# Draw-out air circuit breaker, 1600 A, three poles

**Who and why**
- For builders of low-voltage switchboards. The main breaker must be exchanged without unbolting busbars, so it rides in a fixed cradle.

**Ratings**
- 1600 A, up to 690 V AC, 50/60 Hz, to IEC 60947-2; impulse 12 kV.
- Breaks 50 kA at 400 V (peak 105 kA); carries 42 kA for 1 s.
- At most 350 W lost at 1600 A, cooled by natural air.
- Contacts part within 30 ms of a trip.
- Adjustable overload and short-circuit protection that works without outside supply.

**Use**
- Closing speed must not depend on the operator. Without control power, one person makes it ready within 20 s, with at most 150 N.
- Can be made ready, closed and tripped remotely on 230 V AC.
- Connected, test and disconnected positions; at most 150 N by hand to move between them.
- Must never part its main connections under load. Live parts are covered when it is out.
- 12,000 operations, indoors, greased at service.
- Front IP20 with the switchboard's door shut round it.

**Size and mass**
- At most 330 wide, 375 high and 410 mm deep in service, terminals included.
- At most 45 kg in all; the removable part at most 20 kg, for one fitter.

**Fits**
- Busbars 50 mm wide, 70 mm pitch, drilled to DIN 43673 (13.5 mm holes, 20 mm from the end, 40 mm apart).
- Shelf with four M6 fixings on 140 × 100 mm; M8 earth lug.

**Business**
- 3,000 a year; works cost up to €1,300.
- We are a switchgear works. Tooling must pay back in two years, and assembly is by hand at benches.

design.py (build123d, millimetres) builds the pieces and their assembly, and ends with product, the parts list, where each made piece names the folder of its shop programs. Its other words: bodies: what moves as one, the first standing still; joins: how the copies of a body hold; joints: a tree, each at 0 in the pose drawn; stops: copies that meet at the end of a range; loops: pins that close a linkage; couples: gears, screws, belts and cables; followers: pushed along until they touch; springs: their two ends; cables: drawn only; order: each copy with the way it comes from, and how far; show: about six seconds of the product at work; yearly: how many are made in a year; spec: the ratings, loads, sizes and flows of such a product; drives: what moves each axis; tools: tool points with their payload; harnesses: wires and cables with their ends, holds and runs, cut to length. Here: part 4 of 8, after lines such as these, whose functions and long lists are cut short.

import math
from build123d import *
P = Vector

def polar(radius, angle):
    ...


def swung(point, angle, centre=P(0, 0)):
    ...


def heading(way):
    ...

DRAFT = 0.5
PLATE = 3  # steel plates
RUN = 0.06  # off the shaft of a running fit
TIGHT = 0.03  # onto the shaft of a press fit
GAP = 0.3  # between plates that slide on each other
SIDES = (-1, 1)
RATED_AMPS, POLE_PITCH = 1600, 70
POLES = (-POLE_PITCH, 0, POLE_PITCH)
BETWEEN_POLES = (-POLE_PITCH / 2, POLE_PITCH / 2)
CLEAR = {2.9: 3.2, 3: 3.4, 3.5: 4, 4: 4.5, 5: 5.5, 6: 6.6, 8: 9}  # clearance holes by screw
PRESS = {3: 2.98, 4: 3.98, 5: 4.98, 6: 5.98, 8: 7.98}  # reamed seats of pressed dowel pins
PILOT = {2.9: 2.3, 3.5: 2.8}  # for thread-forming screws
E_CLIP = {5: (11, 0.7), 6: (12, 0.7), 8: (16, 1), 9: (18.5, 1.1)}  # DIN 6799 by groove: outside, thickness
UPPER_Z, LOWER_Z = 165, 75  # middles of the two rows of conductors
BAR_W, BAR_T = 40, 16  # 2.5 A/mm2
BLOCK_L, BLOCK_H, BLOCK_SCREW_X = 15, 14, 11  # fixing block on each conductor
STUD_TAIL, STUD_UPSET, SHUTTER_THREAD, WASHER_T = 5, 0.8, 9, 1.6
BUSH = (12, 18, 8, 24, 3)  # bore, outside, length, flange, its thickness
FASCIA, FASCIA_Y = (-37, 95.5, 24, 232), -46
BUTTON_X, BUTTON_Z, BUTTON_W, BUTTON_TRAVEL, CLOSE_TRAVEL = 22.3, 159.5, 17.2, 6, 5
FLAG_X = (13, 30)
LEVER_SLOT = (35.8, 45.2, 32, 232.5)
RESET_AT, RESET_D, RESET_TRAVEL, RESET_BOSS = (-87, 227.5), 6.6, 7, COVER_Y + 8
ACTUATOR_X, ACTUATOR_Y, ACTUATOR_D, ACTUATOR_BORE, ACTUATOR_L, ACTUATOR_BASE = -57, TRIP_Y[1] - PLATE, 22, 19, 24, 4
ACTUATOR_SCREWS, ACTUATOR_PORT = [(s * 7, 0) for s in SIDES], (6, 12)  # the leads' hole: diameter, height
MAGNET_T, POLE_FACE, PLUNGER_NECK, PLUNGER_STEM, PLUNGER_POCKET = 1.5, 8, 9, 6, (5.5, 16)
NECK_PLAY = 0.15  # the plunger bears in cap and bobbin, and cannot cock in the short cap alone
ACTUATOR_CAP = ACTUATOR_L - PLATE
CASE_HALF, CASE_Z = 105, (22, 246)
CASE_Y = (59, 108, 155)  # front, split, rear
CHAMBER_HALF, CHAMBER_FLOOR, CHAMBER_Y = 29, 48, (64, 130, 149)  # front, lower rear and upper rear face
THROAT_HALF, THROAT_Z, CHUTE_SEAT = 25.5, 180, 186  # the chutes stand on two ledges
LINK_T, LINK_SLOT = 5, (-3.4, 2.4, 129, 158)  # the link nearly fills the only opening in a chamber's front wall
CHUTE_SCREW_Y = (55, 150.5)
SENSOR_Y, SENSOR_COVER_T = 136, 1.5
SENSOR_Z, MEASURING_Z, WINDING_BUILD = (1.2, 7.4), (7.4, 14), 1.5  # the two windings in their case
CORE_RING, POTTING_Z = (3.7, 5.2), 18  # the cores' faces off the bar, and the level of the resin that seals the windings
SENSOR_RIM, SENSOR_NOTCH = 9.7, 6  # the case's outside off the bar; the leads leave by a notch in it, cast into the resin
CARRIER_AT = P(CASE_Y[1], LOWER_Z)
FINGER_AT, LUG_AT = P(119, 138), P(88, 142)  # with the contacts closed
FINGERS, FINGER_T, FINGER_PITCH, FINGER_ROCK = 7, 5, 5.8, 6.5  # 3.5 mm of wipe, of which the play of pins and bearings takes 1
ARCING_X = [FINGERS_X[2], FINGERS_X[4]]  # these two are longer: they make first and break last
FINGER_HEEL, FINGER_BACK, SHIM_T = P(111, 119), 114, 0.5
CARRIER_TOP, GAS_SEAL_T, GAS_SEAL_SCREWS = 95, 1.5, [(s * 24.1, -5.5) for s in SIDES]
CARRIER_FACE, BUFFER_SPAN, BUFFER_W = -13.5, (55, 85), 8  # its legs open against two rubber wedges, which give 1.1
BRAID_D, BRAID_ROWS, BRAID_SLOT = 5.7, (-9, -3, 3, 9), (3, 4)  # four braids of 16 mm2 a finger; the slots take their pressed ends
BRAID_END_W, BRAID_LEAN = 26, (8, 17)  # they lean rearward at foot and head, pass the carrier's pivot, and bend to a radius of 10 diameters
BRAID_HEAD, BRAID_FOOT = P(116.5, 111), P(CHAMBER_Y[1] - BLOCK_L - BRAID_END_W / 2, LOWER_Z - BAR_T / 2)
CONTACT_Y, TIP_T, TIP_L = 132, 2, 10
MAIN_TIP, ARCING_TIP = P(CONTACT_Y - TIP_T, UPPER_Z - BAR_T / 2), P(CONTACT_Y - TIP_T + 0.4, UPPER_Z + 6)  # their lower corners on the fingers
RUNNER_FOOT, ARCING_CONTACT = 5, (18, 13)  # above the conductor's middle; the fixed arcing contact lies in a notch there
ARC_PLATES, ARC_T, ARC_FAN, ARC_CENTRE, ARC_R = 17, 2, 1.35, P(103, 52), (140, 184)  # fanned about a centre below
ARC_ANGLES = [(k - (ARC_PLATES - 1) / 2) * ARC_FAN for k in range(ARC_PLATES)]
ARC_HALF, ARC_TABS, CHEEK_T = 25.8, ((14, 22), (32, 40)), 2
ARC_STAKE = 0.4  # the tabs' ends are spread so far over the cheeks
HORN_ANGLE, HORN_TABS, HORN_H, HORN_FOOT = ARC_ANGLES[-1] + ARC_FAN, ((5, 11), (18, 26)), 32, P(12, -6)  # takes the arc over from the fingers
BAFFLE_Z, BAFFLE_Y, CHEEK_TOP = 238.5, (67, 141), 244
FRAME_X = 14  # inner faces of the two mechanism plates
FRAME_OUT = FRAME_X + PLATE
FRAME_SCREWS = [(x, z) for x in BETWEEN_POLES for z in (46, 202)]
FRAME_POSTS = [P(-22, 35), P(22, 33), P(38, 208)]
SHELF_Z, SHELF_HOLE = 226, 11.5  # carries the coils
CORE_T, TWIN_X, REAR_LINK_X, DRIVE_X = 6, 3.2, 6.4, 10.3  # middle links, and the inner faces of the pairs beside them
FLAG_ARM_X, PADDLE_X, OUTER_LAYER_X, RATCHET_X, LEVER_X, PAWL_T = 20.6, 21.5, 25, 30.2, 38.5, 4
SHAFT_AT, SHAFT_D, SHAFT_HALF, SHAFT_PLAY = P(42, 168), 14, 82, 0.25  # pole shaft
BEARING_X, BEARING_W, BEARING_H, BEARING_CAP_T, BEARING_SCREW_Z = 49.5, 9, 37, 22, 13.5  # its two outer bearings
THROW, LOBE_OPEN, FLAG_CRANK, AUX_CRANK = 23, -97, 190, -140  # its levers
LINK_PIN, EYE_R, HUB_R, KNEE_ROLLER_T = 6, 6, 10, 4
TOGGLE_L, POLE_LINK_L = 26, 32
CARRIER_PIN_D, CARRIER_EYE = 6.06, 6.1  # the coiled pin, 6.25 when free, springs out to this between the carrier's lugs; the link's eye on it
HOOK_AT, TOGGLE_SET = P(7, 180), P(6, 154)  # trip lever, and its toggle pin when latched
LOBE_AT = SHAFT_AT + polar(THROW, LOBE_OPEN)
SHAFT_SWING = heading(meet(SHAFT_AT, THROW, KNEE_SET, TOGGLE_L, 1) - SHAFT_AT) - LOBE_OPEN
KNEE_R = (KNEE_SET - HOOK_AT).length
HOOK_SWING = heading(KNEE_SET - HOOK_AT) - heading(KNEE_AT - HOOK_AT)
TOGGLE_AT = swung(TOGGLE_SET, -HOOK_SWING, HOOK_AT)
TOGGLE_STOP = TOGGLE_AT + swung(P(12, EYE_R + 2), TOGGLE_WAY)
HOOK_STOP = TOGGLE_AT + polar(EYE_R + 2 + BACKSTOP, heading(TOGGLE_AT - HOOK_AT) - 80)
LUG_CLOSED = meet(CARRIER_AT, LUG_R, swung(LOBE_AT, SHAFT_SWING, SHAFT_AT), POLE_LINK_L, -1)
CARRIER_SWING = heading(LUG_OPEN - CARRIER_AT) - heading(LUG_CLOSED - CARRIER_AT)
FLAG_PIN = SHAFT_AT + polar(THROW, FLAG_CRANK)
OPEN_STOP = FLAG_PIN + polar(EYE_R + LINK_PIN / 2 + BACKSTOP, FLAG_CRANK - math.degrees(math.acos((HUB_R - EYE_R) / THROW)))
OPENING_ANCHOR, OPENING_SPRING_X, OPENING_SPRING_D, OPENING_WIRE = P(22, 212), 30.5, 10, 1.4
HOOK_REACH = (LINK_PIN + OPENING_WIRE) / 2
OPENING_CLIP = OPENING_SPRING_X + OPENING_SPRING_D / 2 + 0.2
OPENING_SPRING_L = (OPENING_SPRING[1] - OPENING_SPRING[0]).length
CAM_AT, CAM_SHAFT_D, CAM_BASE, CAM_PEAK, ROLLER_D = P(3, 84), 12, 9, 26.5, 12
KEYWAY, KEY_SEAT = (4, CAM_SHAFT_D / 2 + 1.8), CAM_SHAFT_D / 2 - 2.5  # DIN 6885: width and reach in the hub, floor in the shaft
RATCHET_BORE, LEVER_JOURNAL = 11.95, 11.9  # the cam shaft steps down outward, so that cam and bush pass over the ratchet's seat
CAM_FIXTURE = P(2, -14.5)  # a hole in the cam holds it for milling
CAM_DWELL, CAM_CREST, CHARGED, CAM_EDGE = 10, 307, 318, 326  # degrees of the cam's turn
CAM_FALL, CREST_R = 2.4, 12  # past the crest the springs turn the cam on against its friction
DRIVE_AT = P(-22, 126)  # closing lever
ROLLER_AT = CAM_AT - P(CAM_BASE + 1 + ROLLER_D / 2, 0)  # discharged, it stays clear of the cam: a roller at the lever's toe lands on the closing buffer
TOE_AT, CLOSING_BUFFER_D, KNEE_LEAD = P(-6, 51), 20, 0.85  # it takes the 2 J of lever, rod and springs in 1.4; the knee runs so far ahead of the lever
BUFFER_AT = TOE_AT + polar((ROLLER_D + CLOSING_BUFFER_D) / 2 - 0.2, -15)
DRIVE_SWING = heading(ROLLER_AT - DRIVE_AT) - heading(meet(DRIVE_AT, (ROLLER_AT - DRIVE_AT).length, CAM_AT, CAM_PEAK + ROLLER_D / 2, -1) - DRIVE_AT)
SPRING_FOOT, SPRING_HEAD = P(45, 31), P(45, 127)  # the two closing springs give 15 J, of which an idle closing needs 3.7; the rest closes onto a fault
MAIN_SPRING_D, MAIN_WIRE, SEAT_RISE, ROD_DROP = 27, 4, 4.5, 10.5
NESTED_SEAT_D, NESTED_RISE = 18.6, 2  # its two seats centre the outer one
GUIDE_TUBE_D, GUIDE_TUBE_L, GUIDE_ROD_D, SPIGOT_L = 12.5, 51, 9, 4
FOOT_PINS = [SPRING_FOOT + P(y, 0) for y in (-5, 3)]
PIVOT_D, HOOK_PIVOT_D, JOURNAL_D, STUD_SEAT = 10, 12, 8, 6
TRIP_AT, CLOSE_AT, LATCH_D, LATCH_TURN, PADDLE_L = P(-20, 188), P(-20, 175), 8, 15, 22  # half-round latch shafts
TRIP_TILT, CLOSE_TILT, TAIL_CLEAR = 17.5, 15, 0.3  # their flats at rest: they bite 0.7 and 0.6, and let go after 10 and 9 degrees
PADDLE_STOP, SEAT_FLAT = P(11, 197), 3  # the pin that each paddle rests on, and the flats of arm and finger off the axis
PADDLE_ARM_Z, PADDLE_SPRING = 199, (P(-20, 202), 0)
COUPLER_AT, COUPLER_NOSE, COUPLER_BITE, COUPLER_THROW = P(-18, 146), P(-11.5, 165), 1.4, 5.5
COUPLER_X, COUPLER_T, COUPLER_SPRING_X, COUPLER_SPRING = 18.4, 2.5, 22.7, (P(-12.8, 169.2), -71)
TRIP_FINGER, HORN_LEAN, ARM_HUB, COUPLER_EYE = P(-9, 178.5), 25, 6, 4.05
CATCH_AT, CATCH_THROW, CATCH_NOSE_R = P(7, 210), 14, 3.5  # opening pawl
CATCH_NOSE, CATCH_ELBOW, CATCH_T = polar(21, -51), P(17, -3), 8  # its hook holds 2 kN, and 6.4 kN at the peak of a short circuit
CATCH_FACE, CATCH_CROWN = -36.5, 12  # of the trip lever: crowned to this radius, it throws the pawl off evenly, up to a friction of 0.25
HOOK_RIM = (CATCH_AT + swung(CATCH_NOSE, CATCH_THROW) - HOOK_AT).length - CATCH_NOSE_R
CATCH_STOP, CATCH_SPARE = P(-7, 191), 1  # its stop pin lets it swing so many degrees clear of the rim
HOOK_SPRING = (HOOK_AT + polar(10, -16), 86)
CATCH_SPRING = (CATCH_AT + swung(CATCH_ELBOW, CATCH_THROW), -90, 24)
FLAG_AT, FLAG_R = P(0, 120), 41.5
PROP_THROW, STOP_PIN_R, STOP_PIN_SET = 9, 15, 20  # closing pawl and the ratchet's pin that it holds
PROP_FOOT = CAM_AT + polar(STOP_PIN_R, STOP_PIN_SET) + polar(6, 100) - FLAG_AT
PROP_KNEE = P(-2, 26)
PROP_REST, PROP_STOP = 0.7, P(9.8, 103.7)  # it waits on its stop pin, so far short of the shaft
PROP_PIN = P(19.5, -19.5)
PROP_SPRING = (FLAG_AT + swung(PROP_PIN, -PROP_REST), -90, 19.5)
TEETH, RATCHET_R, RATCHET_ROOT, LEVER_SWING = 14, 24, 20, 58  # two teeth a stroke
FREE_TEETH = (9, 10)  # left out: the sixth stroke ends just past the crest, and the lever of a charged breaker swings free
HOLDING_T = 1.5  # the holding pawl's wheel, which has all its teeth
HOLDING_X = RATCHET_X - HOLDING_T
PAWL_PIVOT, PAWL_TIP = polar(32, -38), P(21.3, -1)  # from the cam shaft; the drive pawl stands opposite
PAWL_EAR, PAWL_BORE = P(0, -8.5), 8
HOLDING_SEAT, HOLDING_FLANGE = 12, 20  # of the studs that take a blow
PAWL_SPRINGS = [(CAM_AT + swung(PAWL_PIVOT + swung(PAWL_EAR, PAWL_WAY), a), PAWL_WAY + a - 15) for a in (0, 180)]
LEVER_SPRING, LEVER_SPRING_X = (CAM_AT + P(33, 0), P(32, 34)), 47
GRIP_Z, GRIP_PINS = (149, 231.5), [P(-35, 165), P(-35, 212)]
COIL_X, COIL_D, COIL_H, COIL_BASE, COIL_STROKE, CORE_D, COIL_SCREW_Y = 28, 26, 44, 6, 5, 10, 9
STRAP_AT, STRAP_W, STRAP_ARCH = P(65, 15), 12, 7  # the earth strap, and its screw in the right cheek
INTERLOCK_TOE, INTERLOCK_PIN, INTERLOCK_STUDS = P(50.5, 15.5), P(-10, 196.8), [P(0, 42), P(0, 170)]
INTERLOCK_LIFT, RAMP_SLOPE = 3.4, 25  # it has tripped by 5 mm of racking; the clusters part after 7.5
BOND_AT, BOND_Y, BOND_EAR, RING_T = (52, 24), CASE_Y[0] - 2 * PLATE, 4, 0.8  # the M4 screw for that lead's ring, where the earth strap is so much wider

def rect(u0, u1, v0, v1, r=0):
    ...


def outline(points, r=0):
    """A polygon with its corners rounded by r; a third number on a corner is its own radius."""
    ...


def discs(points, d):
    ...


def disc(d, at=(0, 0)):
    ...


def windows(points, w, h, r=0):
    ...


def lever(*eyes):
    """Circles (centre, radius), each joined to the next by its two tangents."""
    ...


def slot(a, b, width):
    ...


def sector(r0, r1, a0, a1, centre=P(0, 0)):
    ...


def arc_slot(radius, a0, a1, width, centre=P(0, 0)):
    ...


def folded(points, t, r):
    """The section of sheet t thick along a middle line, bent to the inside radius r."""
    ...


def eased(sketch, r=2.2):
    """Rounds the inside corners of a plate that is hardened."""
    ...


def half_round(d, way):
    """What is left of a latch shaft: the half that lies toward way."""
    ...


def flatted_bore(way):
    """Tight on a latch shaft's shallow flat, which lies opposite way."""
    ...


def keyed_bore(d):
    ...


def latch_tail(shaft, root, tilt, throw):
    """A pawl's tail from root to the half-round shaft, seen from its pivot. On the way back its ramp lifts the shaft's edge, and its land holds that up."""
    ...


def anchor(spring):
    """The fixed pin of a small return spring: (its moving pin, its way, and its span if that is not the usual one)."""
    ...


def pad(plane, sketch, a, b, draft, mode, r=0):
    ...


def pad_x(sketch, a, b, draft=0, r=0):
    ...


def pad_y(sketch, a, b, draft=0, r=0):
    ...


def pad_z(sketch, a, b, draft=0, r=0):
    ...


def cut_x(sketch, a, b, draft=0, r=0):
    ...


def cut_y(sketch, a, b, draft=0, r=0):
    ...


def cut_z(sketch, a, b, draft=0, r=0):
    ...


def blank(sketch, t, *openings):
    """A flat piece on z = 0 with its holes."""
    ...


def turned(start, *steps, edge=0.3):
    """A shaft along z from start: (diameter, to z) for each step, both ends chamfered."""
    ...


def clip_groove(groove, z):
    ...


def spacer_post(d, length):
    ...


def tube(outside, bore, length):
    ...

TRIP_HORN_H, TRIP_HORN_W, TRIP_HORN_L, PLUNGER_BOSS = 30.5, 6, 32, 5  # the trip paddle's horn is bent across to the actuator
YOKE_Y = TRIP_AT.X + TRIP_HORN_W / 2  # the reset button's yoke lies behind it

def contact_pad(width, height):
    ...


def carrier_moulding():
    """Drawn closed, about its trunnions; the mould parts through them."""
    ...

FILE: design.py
def make_contact_carrier():
    with BuildPart() as part:
        add(carrier_moulding())
        cut_x(discs([FINGER_AT - CARRIER_AT, LUG_CLOSED - CARRIER_AT], PRESS[LINK_PIN]), -CHAMBER_HALF, CHAMBER_HALF)
        cut_z(discs(GAS_SEAL_SCREWS, PILOT[2.9]), CARRIER_TOP, CARRIER_TOP - 9.5)
    return part.part


def make_opening_buffer():
    """Bonded to the chamber's front wall; it takes the blow of the opening carrier."""
    low, high = (CARRIER_AT + swung(P(CARRIER_FACE, h), CARRIER_SWING) - P(CHAMBER_Y[0], 0) for h in BUFFER_SPAN)
    with BuildPart() as part:
        blank(outline([(0, low.Y), low, high, (0, high.Y)], 1), BUFFER_W)
    return part.part


def make_gas_seal():
    """Keeps arc gas and debris from the main contacts and their springs; the arcing fingers stand through its slots."""
    rear = CONTACT_Y - 5 - CARRIER_AT.X
    reach = rear - (FINGER_BACK - 3 - CARRIER_AT.X)
    with BuildPart() as part:
        blank(rect(1.2 - CHAMBER_HALF, CHAMBER_HALF - 1.2, -11, rear, 1), GAS_SEAL_T, discs(GAS_SEAL_SCREWS, CLEAR[2.9]), windows([(x, rear) for x in ARCING_X], FINGER_PITCH, 2 * reach, 0.5))
    return part.part


def on_sole(row):
    """A place along the closed finger's foot."""
    return BRAID_HEAD + polar(row, -BRAID_LEAN[1])


def finger(*head):
    """The pressed ends of its braids are resistance-brazed to its foot."""
    heel, toe, spur = FINGER_HEEL, on_sole(BRAID_ROWS[0] - 3), on_sole(BRAID_ROWS[-1] + 3)
    corners = [heel, toe + P(0.5, 2.5), toe, spur, P(spur.X, head[0].Y - 2), *head, P(FINGER_BACK, 149), P(heel.X, 143)]
    with BuildPart() as part:
        blank(outline([p - FINGER_AT for p in corners], 1), FINGER_T, disc(LINK_PIN + 0.1))
    return part.part


def make_contact_finger():
    top = MAIN_TIP + P(0, TIP_L + 1)
    return finger(MAIN_TIP - P(0, 0.5), top, P(FINGER_BACK, top.Y))


def make_arcing_finger():
    top = ARCING_TIP + P(0, TIP_L + 1)
    return finger(ARCING_TIP - P(0, 0.5), top, top - P(10, 0), P(FINGER_BACK, ARCING_TIP.Y))


def make_finger_tip():
    return contact_pad(FINGER_T, TIP_L)


def make_arcing_tip():
    return contact_pad(FINGER_T, TIP_L)


def on_finger(point):
    """Where a point of the closed finger lies when the breaker is open."""
    return swung(swung(point, -FINGER_ROCK, FINGER_AT), CARRIER_SWING, CARRIER_AT)


def make_braid_end():
    """A copper block; each row of braids is pressed flat at its end and brazed into a slot."""
    width, depth = BRAID_SLOT
    with BuildPart() as part:
        blank(rect(-BRAID_END_W / 2, BRAID_END_W / 2, -BLOCK_H, 0), BAR_W - 0.2, windows([(row, 0) for row in BRAID_ROWS], width, 2 * depth))
    return part.part


def splitter(tab):
    height = ARC_R[1] - ARC_R[0]
    with BuildPart() as part:
        blank(outline([(-ARC_HALF, 0), (-19, 0), (-2, 18), (0, 27), (2, 18), (19, 0), (ARC_HALF, 0), (ARC_HALF, height), (-ARC_HALF, height)], 0.8), ARC_T)
        for low, high in ARC_TABS:
            pad_z(windows([(s * ARC_HALF, (low + high) / 2) for s in SIDES], 2 * tab, high - low), 0, ARC_T)
    return part.part


def make_arc_plate():
    with BuildPart() as part:
        add(splitter(CHEEK_T))
        for low, high in ARC_TABS:
            pad_z(windows([(s * (ARC_HALF + CHEEK_T + ARC_STAKE / 2), (low + high) / 2) for s in SIDES], ARC_STAKE, high - low + 2 * ARC_STAKE), 0, ARC_T)
    return part.part


def make_arc_horn():
    """The chute's front runner; its foot reaches toward the open arcing fingers."""
    with BuildPart() as part:
        pad_x(folded([(0, HORN_H), (0, 0), HORN_FOOT], ARC_T, ARC_T), -ARCING_CONTACT[0] / 2, ARCING_CONTACT[0] / 2)
        pad_y(rect(-ARC_HALF, ARC_HALF, 3, HORN_H, 0.8), -ARC_T / 2, ARC_T / 2)
        for low, high in HORN_TABS:
            pad_y(rect(-ARC_HALF - CHEEK_T, ARC_HALF + CHEEK_T, low, high, 0.8), -ARC_T / 2, ARC_T / 2)
    return part.part


BAFFLE_TABS = (BAFFLE_Y[0] + 15, BAFFLE_Y[1] - 15)


def make_chute_cheek():
    with BuildPart() as part:
        blank(Pos(-ARC_CENTRE) * rect(CHAMBER_Y[0] + 0.3, CHAMBER_Y[2] - 3.8, CHUTE_SEAT, CHEEK_TOP, 1), CHEEK_T)
        for angles, tabs, width in ((ARC_ANGLES, ARC_TABS, ARC_T + 0.15), ([HORN_ANGLE], HORN_TABS, ARC_T - TIGHT)):
            cut_z(Sketch() + [Rot(Z=a) * rect(-width / 2, width / 2, ARC_R[0] + low, ARC_R[0] + high) for a in angles for low, high in tabs], 0, CHEEK_T)
        cut_z(windows([P(y, BAFFLE_Z + 1) - ARC_CENTRE for y in BAFFLE_TABS], 12, 2 - TIGHT), 0, CHEEK_T)
    return part.part


def make_chute_baffle():
    front, rear = BAFFLE_Y
    with BuildPart() as part:
        blank(rect(-ARC_HALF, ARC_HALF, front, rear, 1) + windows([(0, y) for y in BAFFLE_TABS], 2 * (ARC_HALF + CHEEK_T), 12), 2)
        with BuildSketch():
            with Locations((0, (front + rear) / 2)), GridLocations(8, 8, 6, 8):
                Circle(2.75)
        extrude(amount=2, mode=Mode.SUBTRACT)
    return part.part


def make_chute_cover():
    front, rear = CHUTE_SCREW_Y
    half = POLE_PITCH / 2 - 1.5
    with BuildPart() as part:
        pad_z(outline([(-10, front - 5), (10, front - 5), (10, CHAMBER_Y[0]), (half, CHAMBER_Y[0]), (half, CASE_Y[2]), (-half, CASE_Y[2]), (-half, CHAMBER_Y[0]), (-10, CHAMBER_Y[0])], 2), 0, 4, 1)
        pad_z(windows([(s * (ARC_HALF + 0.5), ARC_CENTRE.X) for s in SIDES], 3, 70), 0, CHEEK_TOP - CASE_Z[1])
        cut_z(windows([(0, ARC_CENTRE.X + 8 * k) for k in range(-3, 5)], 45, 4, 1.5), 4, 0, 1)
        cut_z(discs([(0, front), (0, rear)], CLEAR[4]), 0, 4)
    return part.part


def sensor_ring(inner, outer):
    """A ring round the conductor, from inner to outer off its narrow faces, and 1 more off its broad ones."""
    return windows([(0, 0)], BAR_W + 2 * outer, BAR_T + 2 * outer + 2, outer + 0.5) - windows([(0, 0)], BAR_W + 2 * inner, BAR_T + 2 * inner + 2, inner + 0.5)


def sensor_room():
    return sensor_ring(0.5, 7.5) - windows([(0, 0)], BAR_W + 3.3, BAR_T + 3.3, 1.7)


def lead_notch(reach):
    return rect(-SENSOR_NOTCH / 2, SENSOR_NOTCH / 2, BAR_T / 2 + 6, BAR_T / 2 + reach)


def make_sensor_case():
    """CT window for the bar 40 x 16."""
    depth = CASE_Y[2] - SENSOR_Y
    with BuildPart() as part:
        pad_z(windows([(0, 0)], BAR_W + 2 * SENSOR_RIM - 2, BAR_T + 2 * SENSOR_RIM, 9), depth, 0, DRAFT)
        cut_z(sensor_room(), depth, SENSOR_Z[0], DRAFT)
        cut_z(windows([(0, 0)], BAR_W + 0.9, BAR_T + 0.9, 0.5), depth, 0, DRAFT)
        cut_z(lead_notch(SENSOR_RIM + 2), depth, MEASURING_Z[1], DRAFT)
    return part.part


def ring_core(low, high):
    with BuildPart() as part:
        pad_z(sensor_ring(*CORE_RING), low + WINDING_BUILD, high - WINDING_BUILD)
    return part.part


def ring_winding(low, high):
    with BuildPart() as part:
        pad_z(sensor_ring(CORE_RING[0] - WINDING_BUILD, CORE_RING[1] + WINDING_BUILD), low, high)
        add(ring_core(low, high), mode=Mode.SUBTRACT)
        cut_z(rect(-0.8, 0.8, 0, BAR_T + 2), high - WINDING_BUILD - 0.5, high)  # between its first and last turn
    return part.part


def make_sensor_core():
    return ring_core(*SENSOR_Z)


def make_sensor_winding():
    return ring_winding(*SENSOR_Z)


def make_measuring_former():
    return ring_core(*MEASURING_Z)


def make_measuring_winding():
    return ring_winding(*MEASURING_Z)


def make_sensor_potting():
    depth = CASE_Y[2] - SENSOR_Y
    with BuildPart() as part:
        pad_z(sensor_room(), depth, SENSOR_Z[0], DRAFT)
        pad_z(lead_notch(SENSOR_RIM), depth, MEASURING_Z[1], DRAFT)  # a dam shuts the notch while it sets
        split(bisect_by=Plane.XY.offset(POTTING_Z), keep=Keep.BOTTOM)
        cut_z(sensor_ring(CORE_RING[0] - WINDING_BUILD, CORE_RING[1] + WINDING_BUILD), SENSOR_Z[0], MEASURING_Z[1])
    return part.part


def make_sensor_cover():
    with BuildPart() as part:
        blank(rect(2 - CASE_HALF, CASE_HALF - 2, -26, LOWER_Z - CASE_Z[0] - 4, 3), SENSOR_COVER_T, windows([(x, 0) for x in POLES], BAR_W + 1, BAR_T + 1, 0.5), discs([(x, 0) for x in BETWEEN_POLES], CLEAR[4]))
    return part.part


# ================================================================ mechanism frame
def mechanism_plate(way, travel, *openings):
    """Folded outward (way -1: the left one) into two feet and a shelf; its front edge ends a button's travel. x = 0 is its inner face."""
    wall, mid, stop = CASE_Y[0], way * PLATE / 2, travel - 33.5
    bend, top = wall - 2 * PLATE, SHELF_Z - 2 * PLATE
    feet = sorted({z for _, z in FRAME_SCREWS})
    holes = [discs([HOOK_AT, CATCH_AT, DRIVE_AT, BUFFER_AT], JOURNAL_D), disc(PRESS[4], PADDLE_STOP), discs(FOOT_PINS, 4.05), discs([HOOK_STOP, CATCH_STOP], PRESS[4] if way < 0 else 4.05), discs([TRIP_AT, CLOSE_AT], LATCH_D + 0.1), disc(BUSH[1], CAM_AT), discs(FRAME_POSTS, CLEAR[5]),
             disc(HOLDING_SEAT, FLAG_AT), disc(PRESS[6], OPEN_STOP), disc(7.5, LOBE_AT), disc(PRESS[3], anchor(PADDLE_SPRING)), slot(SHAFT_AT, SHAFT_AT + P(30, 0), SHAFT_D + SHAFT_PLAY)]
    with BuildPart() as part:
        pad_x(outline([(-30, 27), (8, 27), (12, 25), (bend, 25), (bend, top), (stop, top), (stop, 146), (-30, 142)], 2), 0, way * PLATE)
        for z in feet:
            pad_z(folded([(mid, bend - 1), (mid, wall - PLATE / 2), (way * 28, wall - PLATE / 2)], PLATE, PLATE), z - 14, z + 16)
        pad_y(folded([(mid, top - 1), (mid, SHELF_Z - PLATE / 2), (way * 28, SHELF_Z - PLATE / 2)], PLATE, PLATE), -13.5, 13.5)
        for opening in (*holes, *openings):
            cut_x(opening, 0, way * PLATE)
        cut_y(discs([(way * (POLE_PITCH / 2 - FRAME_X), z) for z in feet], CLEAR[5]), wall - PLATE, wall)
        coil = way * (COIL_X - FRAME_X)
        cut_z(disc(SHELF_HOLE, (coil, 0)) + discs([(coil, s * COIL_SCREW_Y) for s in SIDES], CLEAR[3]), SHELF_Z - PLATE, SHELF_Z)
    return part.part


def make_left_mechanism_plate():
    return mechanism_plate(-1, BUTTON_TRAVEL, discs(INTERLOCK_STUDS, STUD_SEAT), disc(PRESS[3], anchor(CATCH_SPRING)))


def make_right_mechanism_plate():
    arm = SPRING_HEAD - DRIVE_AT
    return mechanism_plate(1, CLOSE_TRAVEL, disc(HOLDING_SEAT, CAM_AT + PAWL_PIVOT), disc(STUD_SEAT, OPENING_ANCHOR), discs([LEVER_SPRING[1], PROP_STOP], PRESS[4]),
                           discs([anchor(s) for s in (HOOK_SPRING, PROP_SPRING, PAWL_SPRINGS[0])], PRESS[3]),
                           arc_slot(arm.length, heading(arm) - DRIVE_SWING, heading(arm) + 1, 7, DRIVE_AT))


def make_frame_post():
    return spacer_post(10, 2 * FRAME_X)


def pivot_shaft(d):
    with BuildPart() as part:
        turned(-FRAME_OUT, (JOURNAL_D - RUN, 0.1 - FRAME_X), (d + TIGHT, FRAME_X - 0.1), (JOURNAL_D - RUN, FRAME_OUT))
    return part.part


def make_pivot():
    return pivot_shaft(PIVOT_D)


def make_trip_lever_pivot():
    return pivot_shaft(HOOK_PIVOT_D)


STUD_CLIP = OUTER_LAYER_X + PLATE + 0.1


def side_stud(seat, flange, shoulder):
    with BuildPart() as part:
        turned(FRAME_X, (seat + TIGHT, FRAME_OUT), (flange, shoulder - 0.1), (JOURNAL_D - RUN, RATCHET_X - 0.2))
        clip_groove(6, STUD_CLIP)
    return part.part


def make_flag_stud():
    return side_stud(HOLDING_SEAT, HOLDING_FLANGE, FLAG_ARM_X)


def make_interlock_stud():
    return side_stud(STUD_SEAT, 11, OUTER_LAYER_X)


# ================================================================ pole shaft and toggle
def make_pole_shaft():
    with BuildPart() as part:
        turned(-SHAFT_HALF, (SHAFT_D, SHAFT_HALF), edge=0.8)
    return part.part


def make_pole_lever():
    with BuildPart() as part:
        blank(lever(((0, 0), HUB_R), ((THROW, 0), EYE_R)), PLATE, disc(SHAFT_D), disc(PRESS[LINK_PIN], (THROW, 0)))
    return part.part


def link(length, t, first_bore, second_bore=LINK_PIN + 0.05):
    with BuildPart() as part:
        blank(slot((0, 0), (length, 0), 2 * EYE_R), t, disc(first_bore), disc(second_bore, (length, 0)))
    return part.part


def make_pole_link():
    return link(POLE_LINK_L, LINK_T, LINK_PIN, CARRIER_EYE)


LOBE_PIN_D, LOBE_CLIP = PRESS[LINK_PIN] - 0.03, LINK_T - CORE_T / 2 + 0.25


def make_lobe_pin():
    """Slid in by hand; its clip lies between the link and one lever, and holds it both ways."""
    with BuildPart() as part:
        turned(-10, (LOBE_PIN_D, 10), edge=0.6)
        clip_groove(5, LOBE_CLIP)
    return part.part


def make_opening_spring():
    """Its length is taken over the hooks, which go round the two pins."""
    with BuildPart() as part:
        add(coil_spring(OPENING_SPRING_D, OPENING_WIRE, OPENING_SPRING_L))
        cut_y(discs([(0, HOOK_REACH), (0, OPENING_SPRING_L - HOOK_REACH)], LINK_PIN), -OPENING_SPRING_D, OPENING_SPRING_D)
    return part.part


def spring_stud(seat):
    """Pressed into a plate up to its shoulder; a hook of the opening spring lies between shoulder and clip."""
    with BuildPart() as part:
        turned(seat, (STUD_SEAT + TIGHT, seat + PLATE), (10, 2 * OPENING_SPRING_X - OPENING_CLIP), (LINK_PIN, OPENING_CLIP + 2.3))
        clip_groove(5, OPENING_CLIP)
    return part.part


def make_opening_anchor():
    return spring_stud(FRAME_X)


def make_opening_spring_pin():
    return spring_stud(FRAME_OUT + GAP)


def make_bearing_cap():
    """Oil-filled bronze; it takes the thrust of an outer pole's link."""
    half = BEARING_H / 2
    with BuildPart() as part:
        blank(outline([(0, -half, 0.5), (0, half, 0.5), (-BEARING_CAP_T, half), (-BEARING_CAP_T, -half)], 1), BEARING_W, disc(SHAFT_D + SHAFT_PLAY))
        cut_x(discs([(s * BEARING_SCREW_Z, BEARING_W / 2) for s in SIDES], CLEAR[5]), -BEARING_CAP_T, 0)
    return part.part


def make_toggle_link():
    """Tight on its front pin, free on its rear pin."""
    return link(TOGGLE_L, PLATE, PRESS[LINK_PIN])


def make_knee_roller():
    return tube(ROLLER_D, LINK_PIN + 0.05, KNEE_ROLLER_T)


def make_trip_lever():
    """Drawn latched. The opening pawl's nose holds the end of its rim, and rides on the rim once it has tripped."""
    toggle, stop, spring = (swung(p - HOOK_AT, HOOK_SWING) for p in (TOGGLE_AT, TOGGLE_STOP, HOOK_SPRING[0]))
    nose = CATCH_AT + CATCH_NOSE - HOOK_AT
    hub, rim_end = ((0, 0), 11.5), heading(nose) + HOOK_SWING + 20
    notch = rect(-2 * CATCH_NOSE_R, 10, -12, 10) - disc(2 * CATCH_CROWN, (-CATCH_NOSE_R - CATCH_CROWN, 0))
    rim = sector(8, HOOK_RIM, heading(nose), rim_end) + outline([(0, 0), polar(HOOK_RIM, rim_end), polar(hub[1], rim_end + 50)]) - Pos(nose) * Rot(Z=CATCH_FACE) * notch
    with BuildPart() as part:
        blank(eased(lever(hub, (toggle, EYE_R), (stop, 4.5), hub, (spring, 4)) + rim, 3), CORE_T,
              disc(HOOK_PIVOT_D), disc(LINK_PIN + 0.05, toggle), disc(PRESS[4], stop), disc(PRESS[3], spring))
    return part.part


def make_opening_pawl():
    with BuildPart() as part:
        blank(eased(lever(((0, 0), 8.5), (CATCH_ELBOW, 7), (CATCH_NOSE + polar(6, 25), 4), (CATCH_NOSE, CATCH_NOSE_R))
                    + latch_tail(TRIP_AT - CATCH_AT, ((0, 0), 5), TRIP_TILT, CATCH_THROW)), CATCH_T,
              disc(PIVOT_D), disc(PRESS[3], CATCH_ELBOW))
    return part.part


TRIP_FLAT = heading(TRIP_AT - CATCH_AT) - TRIP_TILT  # the way in which each half-round lies at rest
CLOSE_FLAT = heading(CLOSE_AT - FLAG_AT) - CLOSE_TILT
LATCH_CLIPS = (-FRAME_OUT - 0.1 - E_CLIP[6][1], FRAME_OUT + 0.1)
FLAT_ROOT, LATCH_END, TRIP_END, CLOSING_END = 0.5, FRAME_OUT + 2.5, COUPLER_X + COUPLER_T + GAP, OUTER_LAYER_X + PLATE + 1  # the flats' roots are rounded for hardening
TRIP_FLATS = [(-PADDLE_X - 7, FLAT_ROOT - PADDLE_X, 0), (-CATCH_T / 2 - 1, CATCH_T / 2 + 1, 0), (COUPLER_X - FLAT_ROOT, TRIP_END + 4, SEAT_FLAT)]  # from, to, off the axis
CLOSING_FLATS = [(OUTER_LAYER_X - FLAT_ROOT, CLOSING_END + 3, 0), (COUPLER_X - FLAT_ROOT, CLOSING_END, SEAT_FLAT)]


def latch_shaft(start, end, *flats):
    with BuildPart() as part:
        turned(start, (LATCH_D, end))
        for x in LATCH_CLIPS:
            clip_groove(6, x)
        for a, b, level in flats:
            cut_y(rect(-LATCH_D, -level, a, b, FLAT_ROOT), -LATCH_D, LATCH_D)
    return part.part


def make_trip_shaft():
    return latch_shaft(-PADDLE_X - PLATE, TRIP_END, *TRIP_FLATS)


def make_closing_shaft():
    return latch_shaft(-LATCH_END, CLOSING_END, *CLOSING_FLATS)


def make_trip_paddle():
    """The button presses its foot, the coil and the interlock lift its arm, and the actuator pulls its horn."""
    arm = PADDLE_ARM_Z + 3 - TRIP_AT.Y
    with BuildPart() as part:
        pad_x(folded([(PADDLE_ARM_Z - TRIP_AT.Y, PLATE / 2), (TRIP_HORN_H, PLATE / 2), (TRIP_HORN_H, -TRIP_HORN_L)], PLATE, PLATE), -TRIP_HORN_W / 2, TRIP_HORN_W / 2)
        blank(lever(((0, -PADDLE_L), 3.5), ((3, -PADDLE_L / 2), 3), ((0, 0), 6.5), ((0, arm), 3.5)) + slot((0, arm), (39, arm), 6), PLATE,
              half_round(LATCH_D - 0.02, TRIP_FLAT), disc(PRESS[3], PADDLE_SPRING[0] - TRIP_AT))
    return part.part


def make_closing_paddle():
    """Loose on the closing shaft. The button presses its leg, the coil lifts its arm."""
    arm, foot = PADDLE_ARM_Z + 3 - CLOSE_AT.Y, COUPLER_AT - CLOSE_AT
    with BuildPart() as part:
        blank(lever((foot, 4.5), ((0, -PADDLE_L), 3.5), ((-0.7, -7.5), 2.7), ((0, 0), 6.8), ((0, arm + 1), 4), ((17, arm + 2.5), 3), ((24, arm), 3), ((PADDLE_STOP.X - CLOSE_AT.X + 1, arm), 3)), PLATE,
              disc(LATCH_D + 0.1), disc(PRESS[3], PADDLE_SPRING[0] - CLOSE_AT), disc(PRESS[4], foot))
    return part.part


def on_strut(out, up):
    """A place so far behind and beyond the coupler's nose, across and along the line from its pivot."""
    return COUPLER_NOSE + swung(P(up, -out), heading(COUPLER_NOSE - COUPLER_AT))


def make_coupler():
    """Its shoulder pushes the closing arm; the trip finger meets its horn, and the closed pole shaft's lever its tail."""
    half = COUPLER_BITE / 2
    tail = swung(swung(FLAG_PIN, SHAFT_SWING, SHAFT_AT), COUPLER_THROW, COUPLER_AT) - P(0, EYE_R + 2.5)
    low, high, back = (TRIP_FINGER + swung(p, HORN_LEAN) for p in (P(2, -4), P(2, 4), P(5.5, 4)))
    strut = outline([COUPLER_AT + P(-2, 3), (*tuple(on_strut(-half, 0))[:2], 0.1), (*tuple(on_strut(half + 0.6, 0))[:2], 0.3), on_strut(half + 2.3, 3), low, high, back,
                     low + P(4.5, 0), on_strut(7, 0), COUPLER_AT + P(4, 0)], 1)
    with BuildPart() as part:
        blank(Pos(-COUPLER_AT) * (lever((COUPLER_AT, 4.8), (anchor(COUPLER_SPRING), 4), (tail - P(18, 0), 2.5), (tail, 2.5)) + strut), COUPLER_T,
              disc(COUPLER_EYE), disc(PRESS[3], anchor(COUPLER_SPRING) - COUPLER_AT))
    return part.part


def make_closing_arm():
    """Tight on the closing shaft; its ear rests on the trip finger's hub."""
    half, ear = COUPLER_BITE / 2, TRIP_AT + polar(ARM_HUB + 2, 205) - CLOSE_AT
    tip = outline([p - CLOSE_AT for p in (on_strut(-4, 0.2), on_strut(half, 0.2), on_strut(half, 6), CLOSE_AT + P(4, 3), CLOSE_AT - P(2, 5))], 0.1)
    with BuildPart() as part:
        blank(disc(2 * ARM_HUB) + lever(((-3, 0), 3), (ear + P(-0.5, -6), 2), (ear, 2)) + tip, COUPLER_T, flatted_bore(CLOSE_FLAT), disc(PRESS[3], COUPLER_SPRING[0] - CLOSE_AT))
    return part.part


def make_trip_finger():
    with BuildPart() as part:
        blank(disc(2 * ARM_HUB) + lever(((2, -1), 3.5), (TRIP_FINGER - TRIP_AT, 2)), COUPLER_T, flatted_bore(TRIP_FLAT))
    return part.part


def make_interlock_slide():
    """A roller at its toe climbs the ramp. It runs on a stud at each end, and passes the flag's stud with room to spare."""
    toe, top, low, high = (p - FLAG_AT for p in (INTERLOCK_TOE, INTERLOCK_PIN, *INTERLOCK_STUDS))
    with BuildPart() as part:
        blank(lever((toe, 5), ((toe.X, low.Y - 10), 4.5), (low - P(0, 5), 8), (high, 8), (top - P(0, 7), 4), (top, 4)), PLATE, disc(PRESS[4], top), disc(STUD_TAIL, toe))
        for stud, play in ((low, 0.2), (P(0, 0), 1), (high, 0.2)):
            cut_z(slot(stud - P(0, 0.1), stud - P(0, INTERLOCK_LIFT), JOURNAL_D + play), 0, PLATE)
    return part.part


# ================================================================ charging and closing
CAM_CLIPS = (-FRAME_OUT - BUSH[4] - 0.1 - E_CLIP[9][1], LEVER_X - 0.1 - E_CLIP[9][1], LEVER_X + PAWL_T + 0.1)
KEYS_X, KEY_L = (1.5, RATCHET_X + PAWL_T / 2), 8  # parallel keys DIN 6885, 4 x 4
MOTOR_X = (45.5, 53, 70, 92)  # its slotted output, the gearbox, the output's inner end, the far side
TONGUE_T, TONGUE_X = 8, (45, 52.5)  # the cam shaft's end lies in that slot, so that the motor pulls off to the front

def make_cam_shaft():
    r = CAM_SHAFT_D / 2
    with BuildPart() as part:
        turned(-23.5, (CAM_SHAFT_D - RUN, BUSH[2] - BUSH[4] - FRAME_OUT + 0.1), (16, -CORE_T / 2), (CAM_SHAFT_D + TIGHT, CORE_T / 2),
               (CAM_SHAFT_D - RUN, HOLDING_X), (RATCHET_BORE + TIGHT, RATCHET_X + PAWL_T), (LEVER_JOURNAL, TONGUE_X[1]), edge=0.6)
        for x in CAM_CLIPS:
            clip_groove(9, x)
        for x in KEYS_X:
            cut_x(slot((0, x - KEY_L / 2 + 2), (0, x + KEY_L / 2 - 2), 4), KEY_SEAT, r + 0.5)
        cut_z(windows([(0, s * (TONGUE_T + r) / 2) for s in SIDES], 2 * r, r), *TONGUE_X)
    return part.part


def make_charging_cam():
    """An even rise to the crest, a slight fall that keeps it against the closing pawl, then the drop."""
    rise = [polar(CAM_BASE + (CAM_PEAK - CAM_BASE) * k / 20, 180 - CAM_DWELL - (CAM_CREST - CAM_DWELL) * k / 20) for k in range(21)]
    edge, foot = polar(CAM_PEAK - CAM_FALL, 180 - CAM_EDGE), polar(CAM_BASE, 180 - CAM_EDGE + 4)
    with BuildPart() as part:
        with BuildSketch() as profile:
            with BuildLine():
                Spline(*rise)
                ThreePointArc(rise[-1], polar(CAM_PEAK - CAM_FALL / 2, 180 - (CAM_CREST + CAM_EDGE) / 2), edge)
                Line(edge, foot)
                ThreePointArc(foot, polar(CAM_BASE, 180), rise[0])
            make_face()
            fillet(profile.vertices().sort_by_distance(foot)[0], ROLLER_D / 2 - 2.5)
            fillet(profile.vertices().sort_by_distance(rise[-1])[0], CREST_R)
        extrude(amount=CORE_T, dir=(0, 0, 1))
        cut_z(keyed_bore(CAM_SHAFT_D) + disc(CLEAR[5], CAM_FIXTURE), 0, CORE_T)
    return part.part


def make_closing_lever():
    """Its hollow back lifts the toggle's knee, and lets it run off when the breaker trips."""
    roller, head, toe = (p - DRIVE_AT for p in (ROLLER_AT, SPRING_HEAD, TOE_AT))
    back = outline([(4, 4), (24, 14), (60, 27), (67, 25, 3), (73.5, 3)]) - disc(2 * (KNEE_R + KNEE_LEAD) + ROLLER_D, HOOK_AT - DRIVE_AT)
    with BuildPart() as part:
        blank(eased(lever((toe, 6), (roller - P(3.5, 0), 9), ((0, 0), 10), (head, 7)) + back), PLATE, disc(PIVOT_D), discs([roller, head, toe], PRESS[LINK_PIN]),
              disc(LINK_PIN + 0.3, LOBE_AT - DRIVE_AT))  # the middle lobe pin is pushed in through this hole
    return part.part


def make_cam_roller():
    return tube(ROLLER_D, LINK_PIN + 0.05, 2 * (DRIVE_X - GAP))


def make_closing_buffer():
    return tube(CLOSING_BUFFER_D, PIVOT_D - GAP, 2 * (DRIVE_X - GAP))


def make_guide_tube():
    """The lower half of the closing springs' telescopic guide; its foot is pinned between the plates."""
    with BuildPart() as part:
        turned(-6, (2 * FRAME_X - 0.4, SEAT_RISE), (NESTED_SEAT_D, SEAT_RISE + NESTED_RISE), (GUIDE_TUBE_D, SEAT_RISE + GUIDE_TUBE_L), edge=0.8)
        cut_z(disc(GUIDE_ROD_D), SEAT_RISE, SEAT_RISE + GUIDE_TUBE_L)
        cut_x(discs([p - SPRING_FOOT for p in FOOT_PINS], PRESS[4]), -FRAME_X, FRAME_X)
    return part.part


def make_guide_rod():
    """The upper half of the guide; two steps under its flange centre the springs."""
    with BuildPart() as part:
        turned(-ROD_DROP - 45, (GUIDE_ROD_D - RUN, -ROD_DROP - SPIGOT_L), (GUIDE_TUBE_D, -ROD_DROP - NESTED_RISE), (NESTED_SEAT_D, -ROD_DROP),
               (MAIN_SPRING_D, 3 - ROD_DROP), (2 * (DRIVE_X - GAP), -ROLLER_D / 2), edge=0.8)
    return part.part


STOP_PIN_AT = polar(STOP_PIN_R, STOP_PIN_SET - CHARGED)


def ratchet(t, left_out=()):
    tooth, gap = ((RATCHET_ROOT, 1.05), (RATCHET_R, 0.5)), ((RATCHET_ROOT, 10),)
    teeth = [(*tuple(polar(r, k * 360 / TEETH))[:2], radius) for k in range(TEETH) for r, radius in (gap if k in left_out else tooth)]
    with BuildPart() as part:
        blank(outline(teeth), t, keyed_bore(RATCHET_BORE), disc(PRESS[6], STOP_PIN_AT))
    return part.part


def make_ratchet_wheel():
    return ratchet(PAWL_T, FREE_TEETH)


def make_holding_wheel():
    return ratchet(HOLDING_T)


def make_ratchet_pawl():
    with BuildPart() as part:
        blank(eased(lever((PAWL_EAR, 3.5), ((0, 0), 6.5), ((12, -3.5), 2.5), (((PAWL_TIP - PAWL_PIVOT).length, 0), 1)), 1.2), PAWL_T, disc(PAWL_BORE), disc(PRESS[3], PAWL_EAR))
    return part.part


PAWL_CLIPS = (HOLDING_X + PAWL_T + 0.1, RATCHET_X - 0.1 - E_CLIP[6][1])


def make_holding_stud():
    """Carries the holding pawl; its end stops the charging lever both ways."""
    with BuildPart() as part:
        turned(FRAME_X, (HOLDING_SEAT + TIGHT, FRAME_OUT), (HOLDING_FLANGE, FLAG_ARM_X), (14, HOLDING_X - 0.1), (PAWL_BORE - RUN, LEVER_X + PAWL_T + 0.5))
        clip_groove(6, PAWL_CLIPS[0])
    return part.part


def make_driving_stud():
    with BuildPart() as part:
        turned(RATCHET_X - 2, (PAWL_BORE - RUN, RATCHET_X + PAWL_T + 0.1), (12, LEVER_X), (PAWL_BORE + TIGHT, LEVER_X + PAWL_T))
        clip_groove(6, PAWL_CLIPS[1])
    return part.part


def make_closing_pawl():
    with BuildPart() as part:
        blank(eased(lever((PROP_FOOT, 3), ((22.5, -13.5), 6), ((0, 0), 8), (PROP_KNEE, 4.5)) + latch_tail(CLOSE_AT - FLAG_AT, (PROP_KNEE, 4.5), CLOSE_TILT, PROP_THROW)), PLATE,
              disc(JOURNAL_D), disc(PRESS[3], PROP_PIN), disc(4, PROP_KNEE))  # the last hole holds it for milling
    return part.part


LEVER_Y = (-44.5, -30)  # edges of the lever's arm
GRIP_CHANNEL = (PAWL_T / 2 + 0.16, GRIP_Z[1] - 3)  # half width and top


def make_charging_lever():
    front, rear, top = LEVER_Y[0] - CAM_AT.X, LEVER_Y[1] - CAM_AT.X, GRIP_Z[1] - 6 - CAM_AT.Y
    stud = heading(PAWL_PIVOT)
    with BuildPart() as part:
        blank(disc(80) + outline([(front, top, 2), (front, -32, 6), (-10, -38, 0), (0, 38, 0), (rear, 62, 20), (rear, top, 2)]), PAWL_T,
              disc(CAM_SHAFT_D), disc(PAWL_BORE, -PAWL_PIVOT), discs([p - CAM_AT for p in GRIP_PINS], PRESS[3]), disc(PRESS[3], anchor(PAWL_SPRINGS[1]) - CAM_AT), disc(PRESS[4], LEVER_SPRING[0] - CAM_AT),
              arc_slot(PAWL_PIVOT.length, stud - LEVER_SWING + 0.2, stud - 0.2, PAWL_BORE + 0.2))
    return part.part


def grip_moulding():
    """A channel, open to the rear, that is pinned onto the lever's edge."""
    (low, high), front, rear = GRIP_Z, FASCIA_Y - 1.5, LEVER_Y[1]
    half = (LEVER_SLOT[1] - LEVER_SLOT[0]) / 2 - 0.4
    with BuildPart() as part:
        pad_x(outline([(front, low, 5), (rear, low, 0), (rear, high, 0), (front, high, 7)]), -half, half)
        fillet([e for e in part.edges() if abs(e.center().X) > half - 0.01 and e.center().Y < rear - 0.01], 1.5)
        cut_y(rect(-GRIP_CHANNEL[0], GRIP_CHANNEL[0], low - 1, GRIP_CHANNEL[1]), rear, LEVER_Y[0], DRAFT)
    return part.part


def make_lever_grip():
    with BuildPart() as part:
        add(grip_moulding())
        cut_x(discs(GRIP_PINS, PRESS[3]), -2 * PAWL_T, 2 * PAWL_T)
    return part.part


def flag(way, tail):
    """A drum behind the window, on an arm whose tail a pin moves; z is the product's x."""
    arm = (way * FLAG_ARM_X, way * (FLAG_ARM_X + PLATE))
    low, high, ends = way * (FLAG_X[0] + 0.8), way * (FLAG_X[1] - 0.8), (172, 218)
    levels = [(0.1, low), (0, arm[1]), (0.1, high)]
    drum = outline([(FLAG_R - lean, x) for lean, x in levels] + [(FLAG_R - 1.6 + lean, x) for lean, x in levels[::-1]])
    with BuildPart() as part:
        revolve(Rot(Z=ends[0]) * (Plane.XZ * drum), Axis.Z, ends[1] - ends[0])
        for end, s in zip(ends, SIDES):
            pad(Plane.YZ.rotated((0, 0, end)), outline([(s, low), (-s * 0.12, low), (0, arm[1]), (-s * 0.12, high), (s, high)]), FLAG_R - 3, FLAG_R + 1, 0, Mode.SUBTRACT)
        pad_z(lever((polar(FLAG_R - 4.6, 190), 4), ((0, 0), 7)) + sector(FLAG_R - 5, FLAG_R - 0.8, 184, 196) + tail, *arm)
        pad_z(disc(13), arm[1], way * (OUTER_LAYER_X - 0.1))
        cut_z(disc(JOURNAL_D + 0.15), arm[0], way * OUTER_LAYER_X)
    return part.part


def make_contact_flag():
    near, far = (polar(r, heading(FLAG_PIN - FLAG_AT)) for r in (40.3, 48.6))
    return flag(-1, slot((0, 0), far, 12) - slot(near, far, LINK_PIN + 0.2))


def make_charge_flag():
    """The drum's weight keeps its tail up against the closing lever's pin."""
    z = SPRING_HEAD.Y - FLAG_AT.Y - LINK_PIN / 2 - 2
    return flag(1, slot((0, z), (47, z), 4))


def make_earth_strap():
    """36 mm2 from the mechanism's foot to the right cheek; it arches over the switchboard's bolt."""
    (x, z), y, half = FRAME_SCREWS[2], CASE_Y[0] - 1.5 * PLATE, STRAP_W / 2
    low, high, bend = STRAP_AT.Y - half, STRAP_AT.Y + half, CASE_HALF - 2 * PLATE
    with BuildPart() as part:
        pad_y(outline([(x - half, z + half), (x - half, low + STRAP_ARCH), (bend - 18, low + STRAP_ARCH), (bend - 11, low), (bend, low, 0), (bend, high, 0),
                       (bend - 6, high), (bend - 13, high + STRAP_ARCH), (BOND_AT[0] + 11, high + STRAP_ARCH), (BOND_AT[0] + 5, high + STRAP_ARCH + BOND_EAR),
                       (x + half, high + STRAP_ARCH + BOND_EAR), (x + half, z + half)], 3), y - PLATE / 2, y + PLATE / 2)
        pad_z(folded([(bend - 1, y), (CASE_HALF - PLATE / 2, y), (CASE_HALF - PLATE / 2, STRAP_AT.X + half)], PLATE, PLATE), low, high)
        cut_y(disc(CLEAR[5], (x, z)) + disc(4, BOND_AT), y - PLATE, y + PLATE)
        cut_x(disc(CLEAR[5], STRAP_AT), bend, CASE_HALF)
    return part.part


# ================================================================ shunt and closing coils; z = 0 on the shelf
COIL_TURNS, COIL_WIRE, COIL_AMPS, COIL_DUTY = 4000, 0.15, 0.92, 0.01  # rectified 230 V for 80 ms; then the economiser holds with 0.07 A for as long as asked
COIL_BORE, BOBBIN_TOP, BOBBIN_WALL, CORE_POCKET = COIL_D - 3, COIL_H - PLATE, 1.2, (5, 13)
CORE_TOP, COIL_LEADS = 22, [(s * 3, 8.5) for s in SIDES]
# The flux enters the plunger's neck sideways from the pot's floor, and its shoulder rests on a ledge of the bobbin: it pulls 33 N at rest and 130 N home
COIL_CORE_D, COIL_NECK, COIL_LEDGE = 12, 10.4, 3
LEAD_BUSH = (4, 2)  # the bobbin lines the cap's holes: their diameter and the bore
PLUNGER_CLIP = PADDLE_ARM_Z - 0.2 - E_CLIP[5][1] - SHELF_Z


def make_coil_pot():
    with BuildPart() as part:
        turned(0, (COIL_D, COIL_H))
        cut_z(disc(COIL_BORE), COIL_BASE, COIL_H)
        cut_z(disc(COIL_NECK + 0.6) + discs([(0, s * COIL_SCREW_Y) for s in SIDES], 3), 0, COIL_BASE)
    return part.part


def make_coil_cap():
    with BuildPart() as part:
        turned(CORE_TOP + COIL_STROKE, (COIL_CORE_D, BOBBIN_TOP), (COIL_BORE + TIGHT, COIL_H))
        cut_z(discs(COIL_LEADS, LEAD_BUSH[0]), BOBBIN_TOP, COIL_H)
    return part.part


def bobbin(low, high, pot_bore, core):
    middle, rim, hub, mouth = (low + high) / 2, pot_bore / 2 - 0.15, core / 2 + BOBBIN_WALL, core / 2 + 0.26
    lower = [(mouth, low), (rim, low), (rim, low + 0.95), (hub, low + BOBBIN_WALL)]
    revolve(Plane.XZ * outline([(core / 2 + 0.1, middle), *lower, *((r, 2 * middle - z) for r, z in lower[::-1])]), Axis.Z)


def make_coil_bobbin():
    with BuildPart() as part:
        bobbin(COIL_BASE, BOBBIN_TOP, COIL_BORE, COIL_CORE_D)
        pad_z(disc(COIL_CORE_D + BOBBIN_WALL), COIL_BASE, BOBBIN_TOP)
        cut_z(disc(COIL_CORE_D + 0.7), BOBBIN_TOP, COIL_BASE + COIL_LEDGE, DRAFT)
        cut_z(disc(COIL_NECK + 0.2), COIL_BASE, COIL_BASE + COIL_LEDGE)
        pad_z(discs(COIL_LEADS, LEAD_BUSH[0] - 0.1), BOBBIN_TOP, COIL_H, DRAFT)
        cut_z(discs(COIL_LEADS, LEAD_BUSH[1]), BOBBIN_TOP - BOBBIN_WALL, COIL_H)
    return part.part


def make_coil_winding():
    return tube(COIL_BORE - 1, COIL_CORE_D + 2 * BOBBIN_WALL, BOBBIN_TOP - COIL_BASE - 2 * BOBBIN_WALL)


def make_coil_plunger():
    with BuildPart() as part:
        turned(PLUNGER_CLIP - 2, (6, -COIL_STROKE), (COIL_NECK, COIL_BASE + COIL_LEDGE), (COIL_CORE_D, CORE_TOP))
        clip_groove(5, PLUNGER_CLIP)
        cut_z(disc(CORE_POCKET[0]), CORE_TOP, CORE_TOP - CORE_POCKET[1])
    return part.part


# ================================================================ trip actuator; z = 0 on the trip unit's ear, and runs forward
YOKE_SEAT = ACTUATOR_Y - YOKE_Y - PLATE
ACTUATOR_CLIP = YOKE_SEAT + PLATE + PLUNGER_BOSS


def make_actuator_pot():
    port, height = ACTUATOR_PORT
    with BuildPart() as part:
        turned(0, (ACTUATOR_D, ACTUATOR_L))
        cut_z(disc(ACTUATOR_BORE), ACTUATOR_BASE, ACTUATOR_L)
        cut_z(discs(ACTUATOR_SCREWS, 3), 0, ACTUATOR_BASE)
        cut_y(disc(port, (0, height)), 0, ACTUATOR_D)
    return part.part


def make_actuator_cap():
    """Returns the flux to the plunger, and ends its stroke."""
    with BuildPart() as part:
        turned(ACTUATOR_CAP, (ACTUATOR_BORE + TIGHT, ACTUATOR_L))
        cut_z(disc(PLUNGER_NECK), ACTUATOR_CAP, ACTUATOR_L)
    return part.part


def make_actuator_pole():
    with BuildPart() as part:
        turned(ACTUATOR_BASE + MAGNET_T, (CORE_D, POLE_FACE), edge=0.2)
    return part.part


def make_actuator_plunger():
    pocket, depth = PLUNGER_POCKET
    with BuildPart() as part:
        turned(POLE_FACE, (CORE_D, ACTUATOR_CAP - RESET_TRAVEL), (PLUNGER_NECK - NECK_PLAY, YOKE_SEAT), (PLUNGER_STEM, ACTUATOR_CLIP + 2.5), edge=0.2)
        clip_groove(5, ACTUATOR_CLIP)
        cut_z(disc(pocket), POLE_FACE, POLE_FACE + depth)
    return part.part
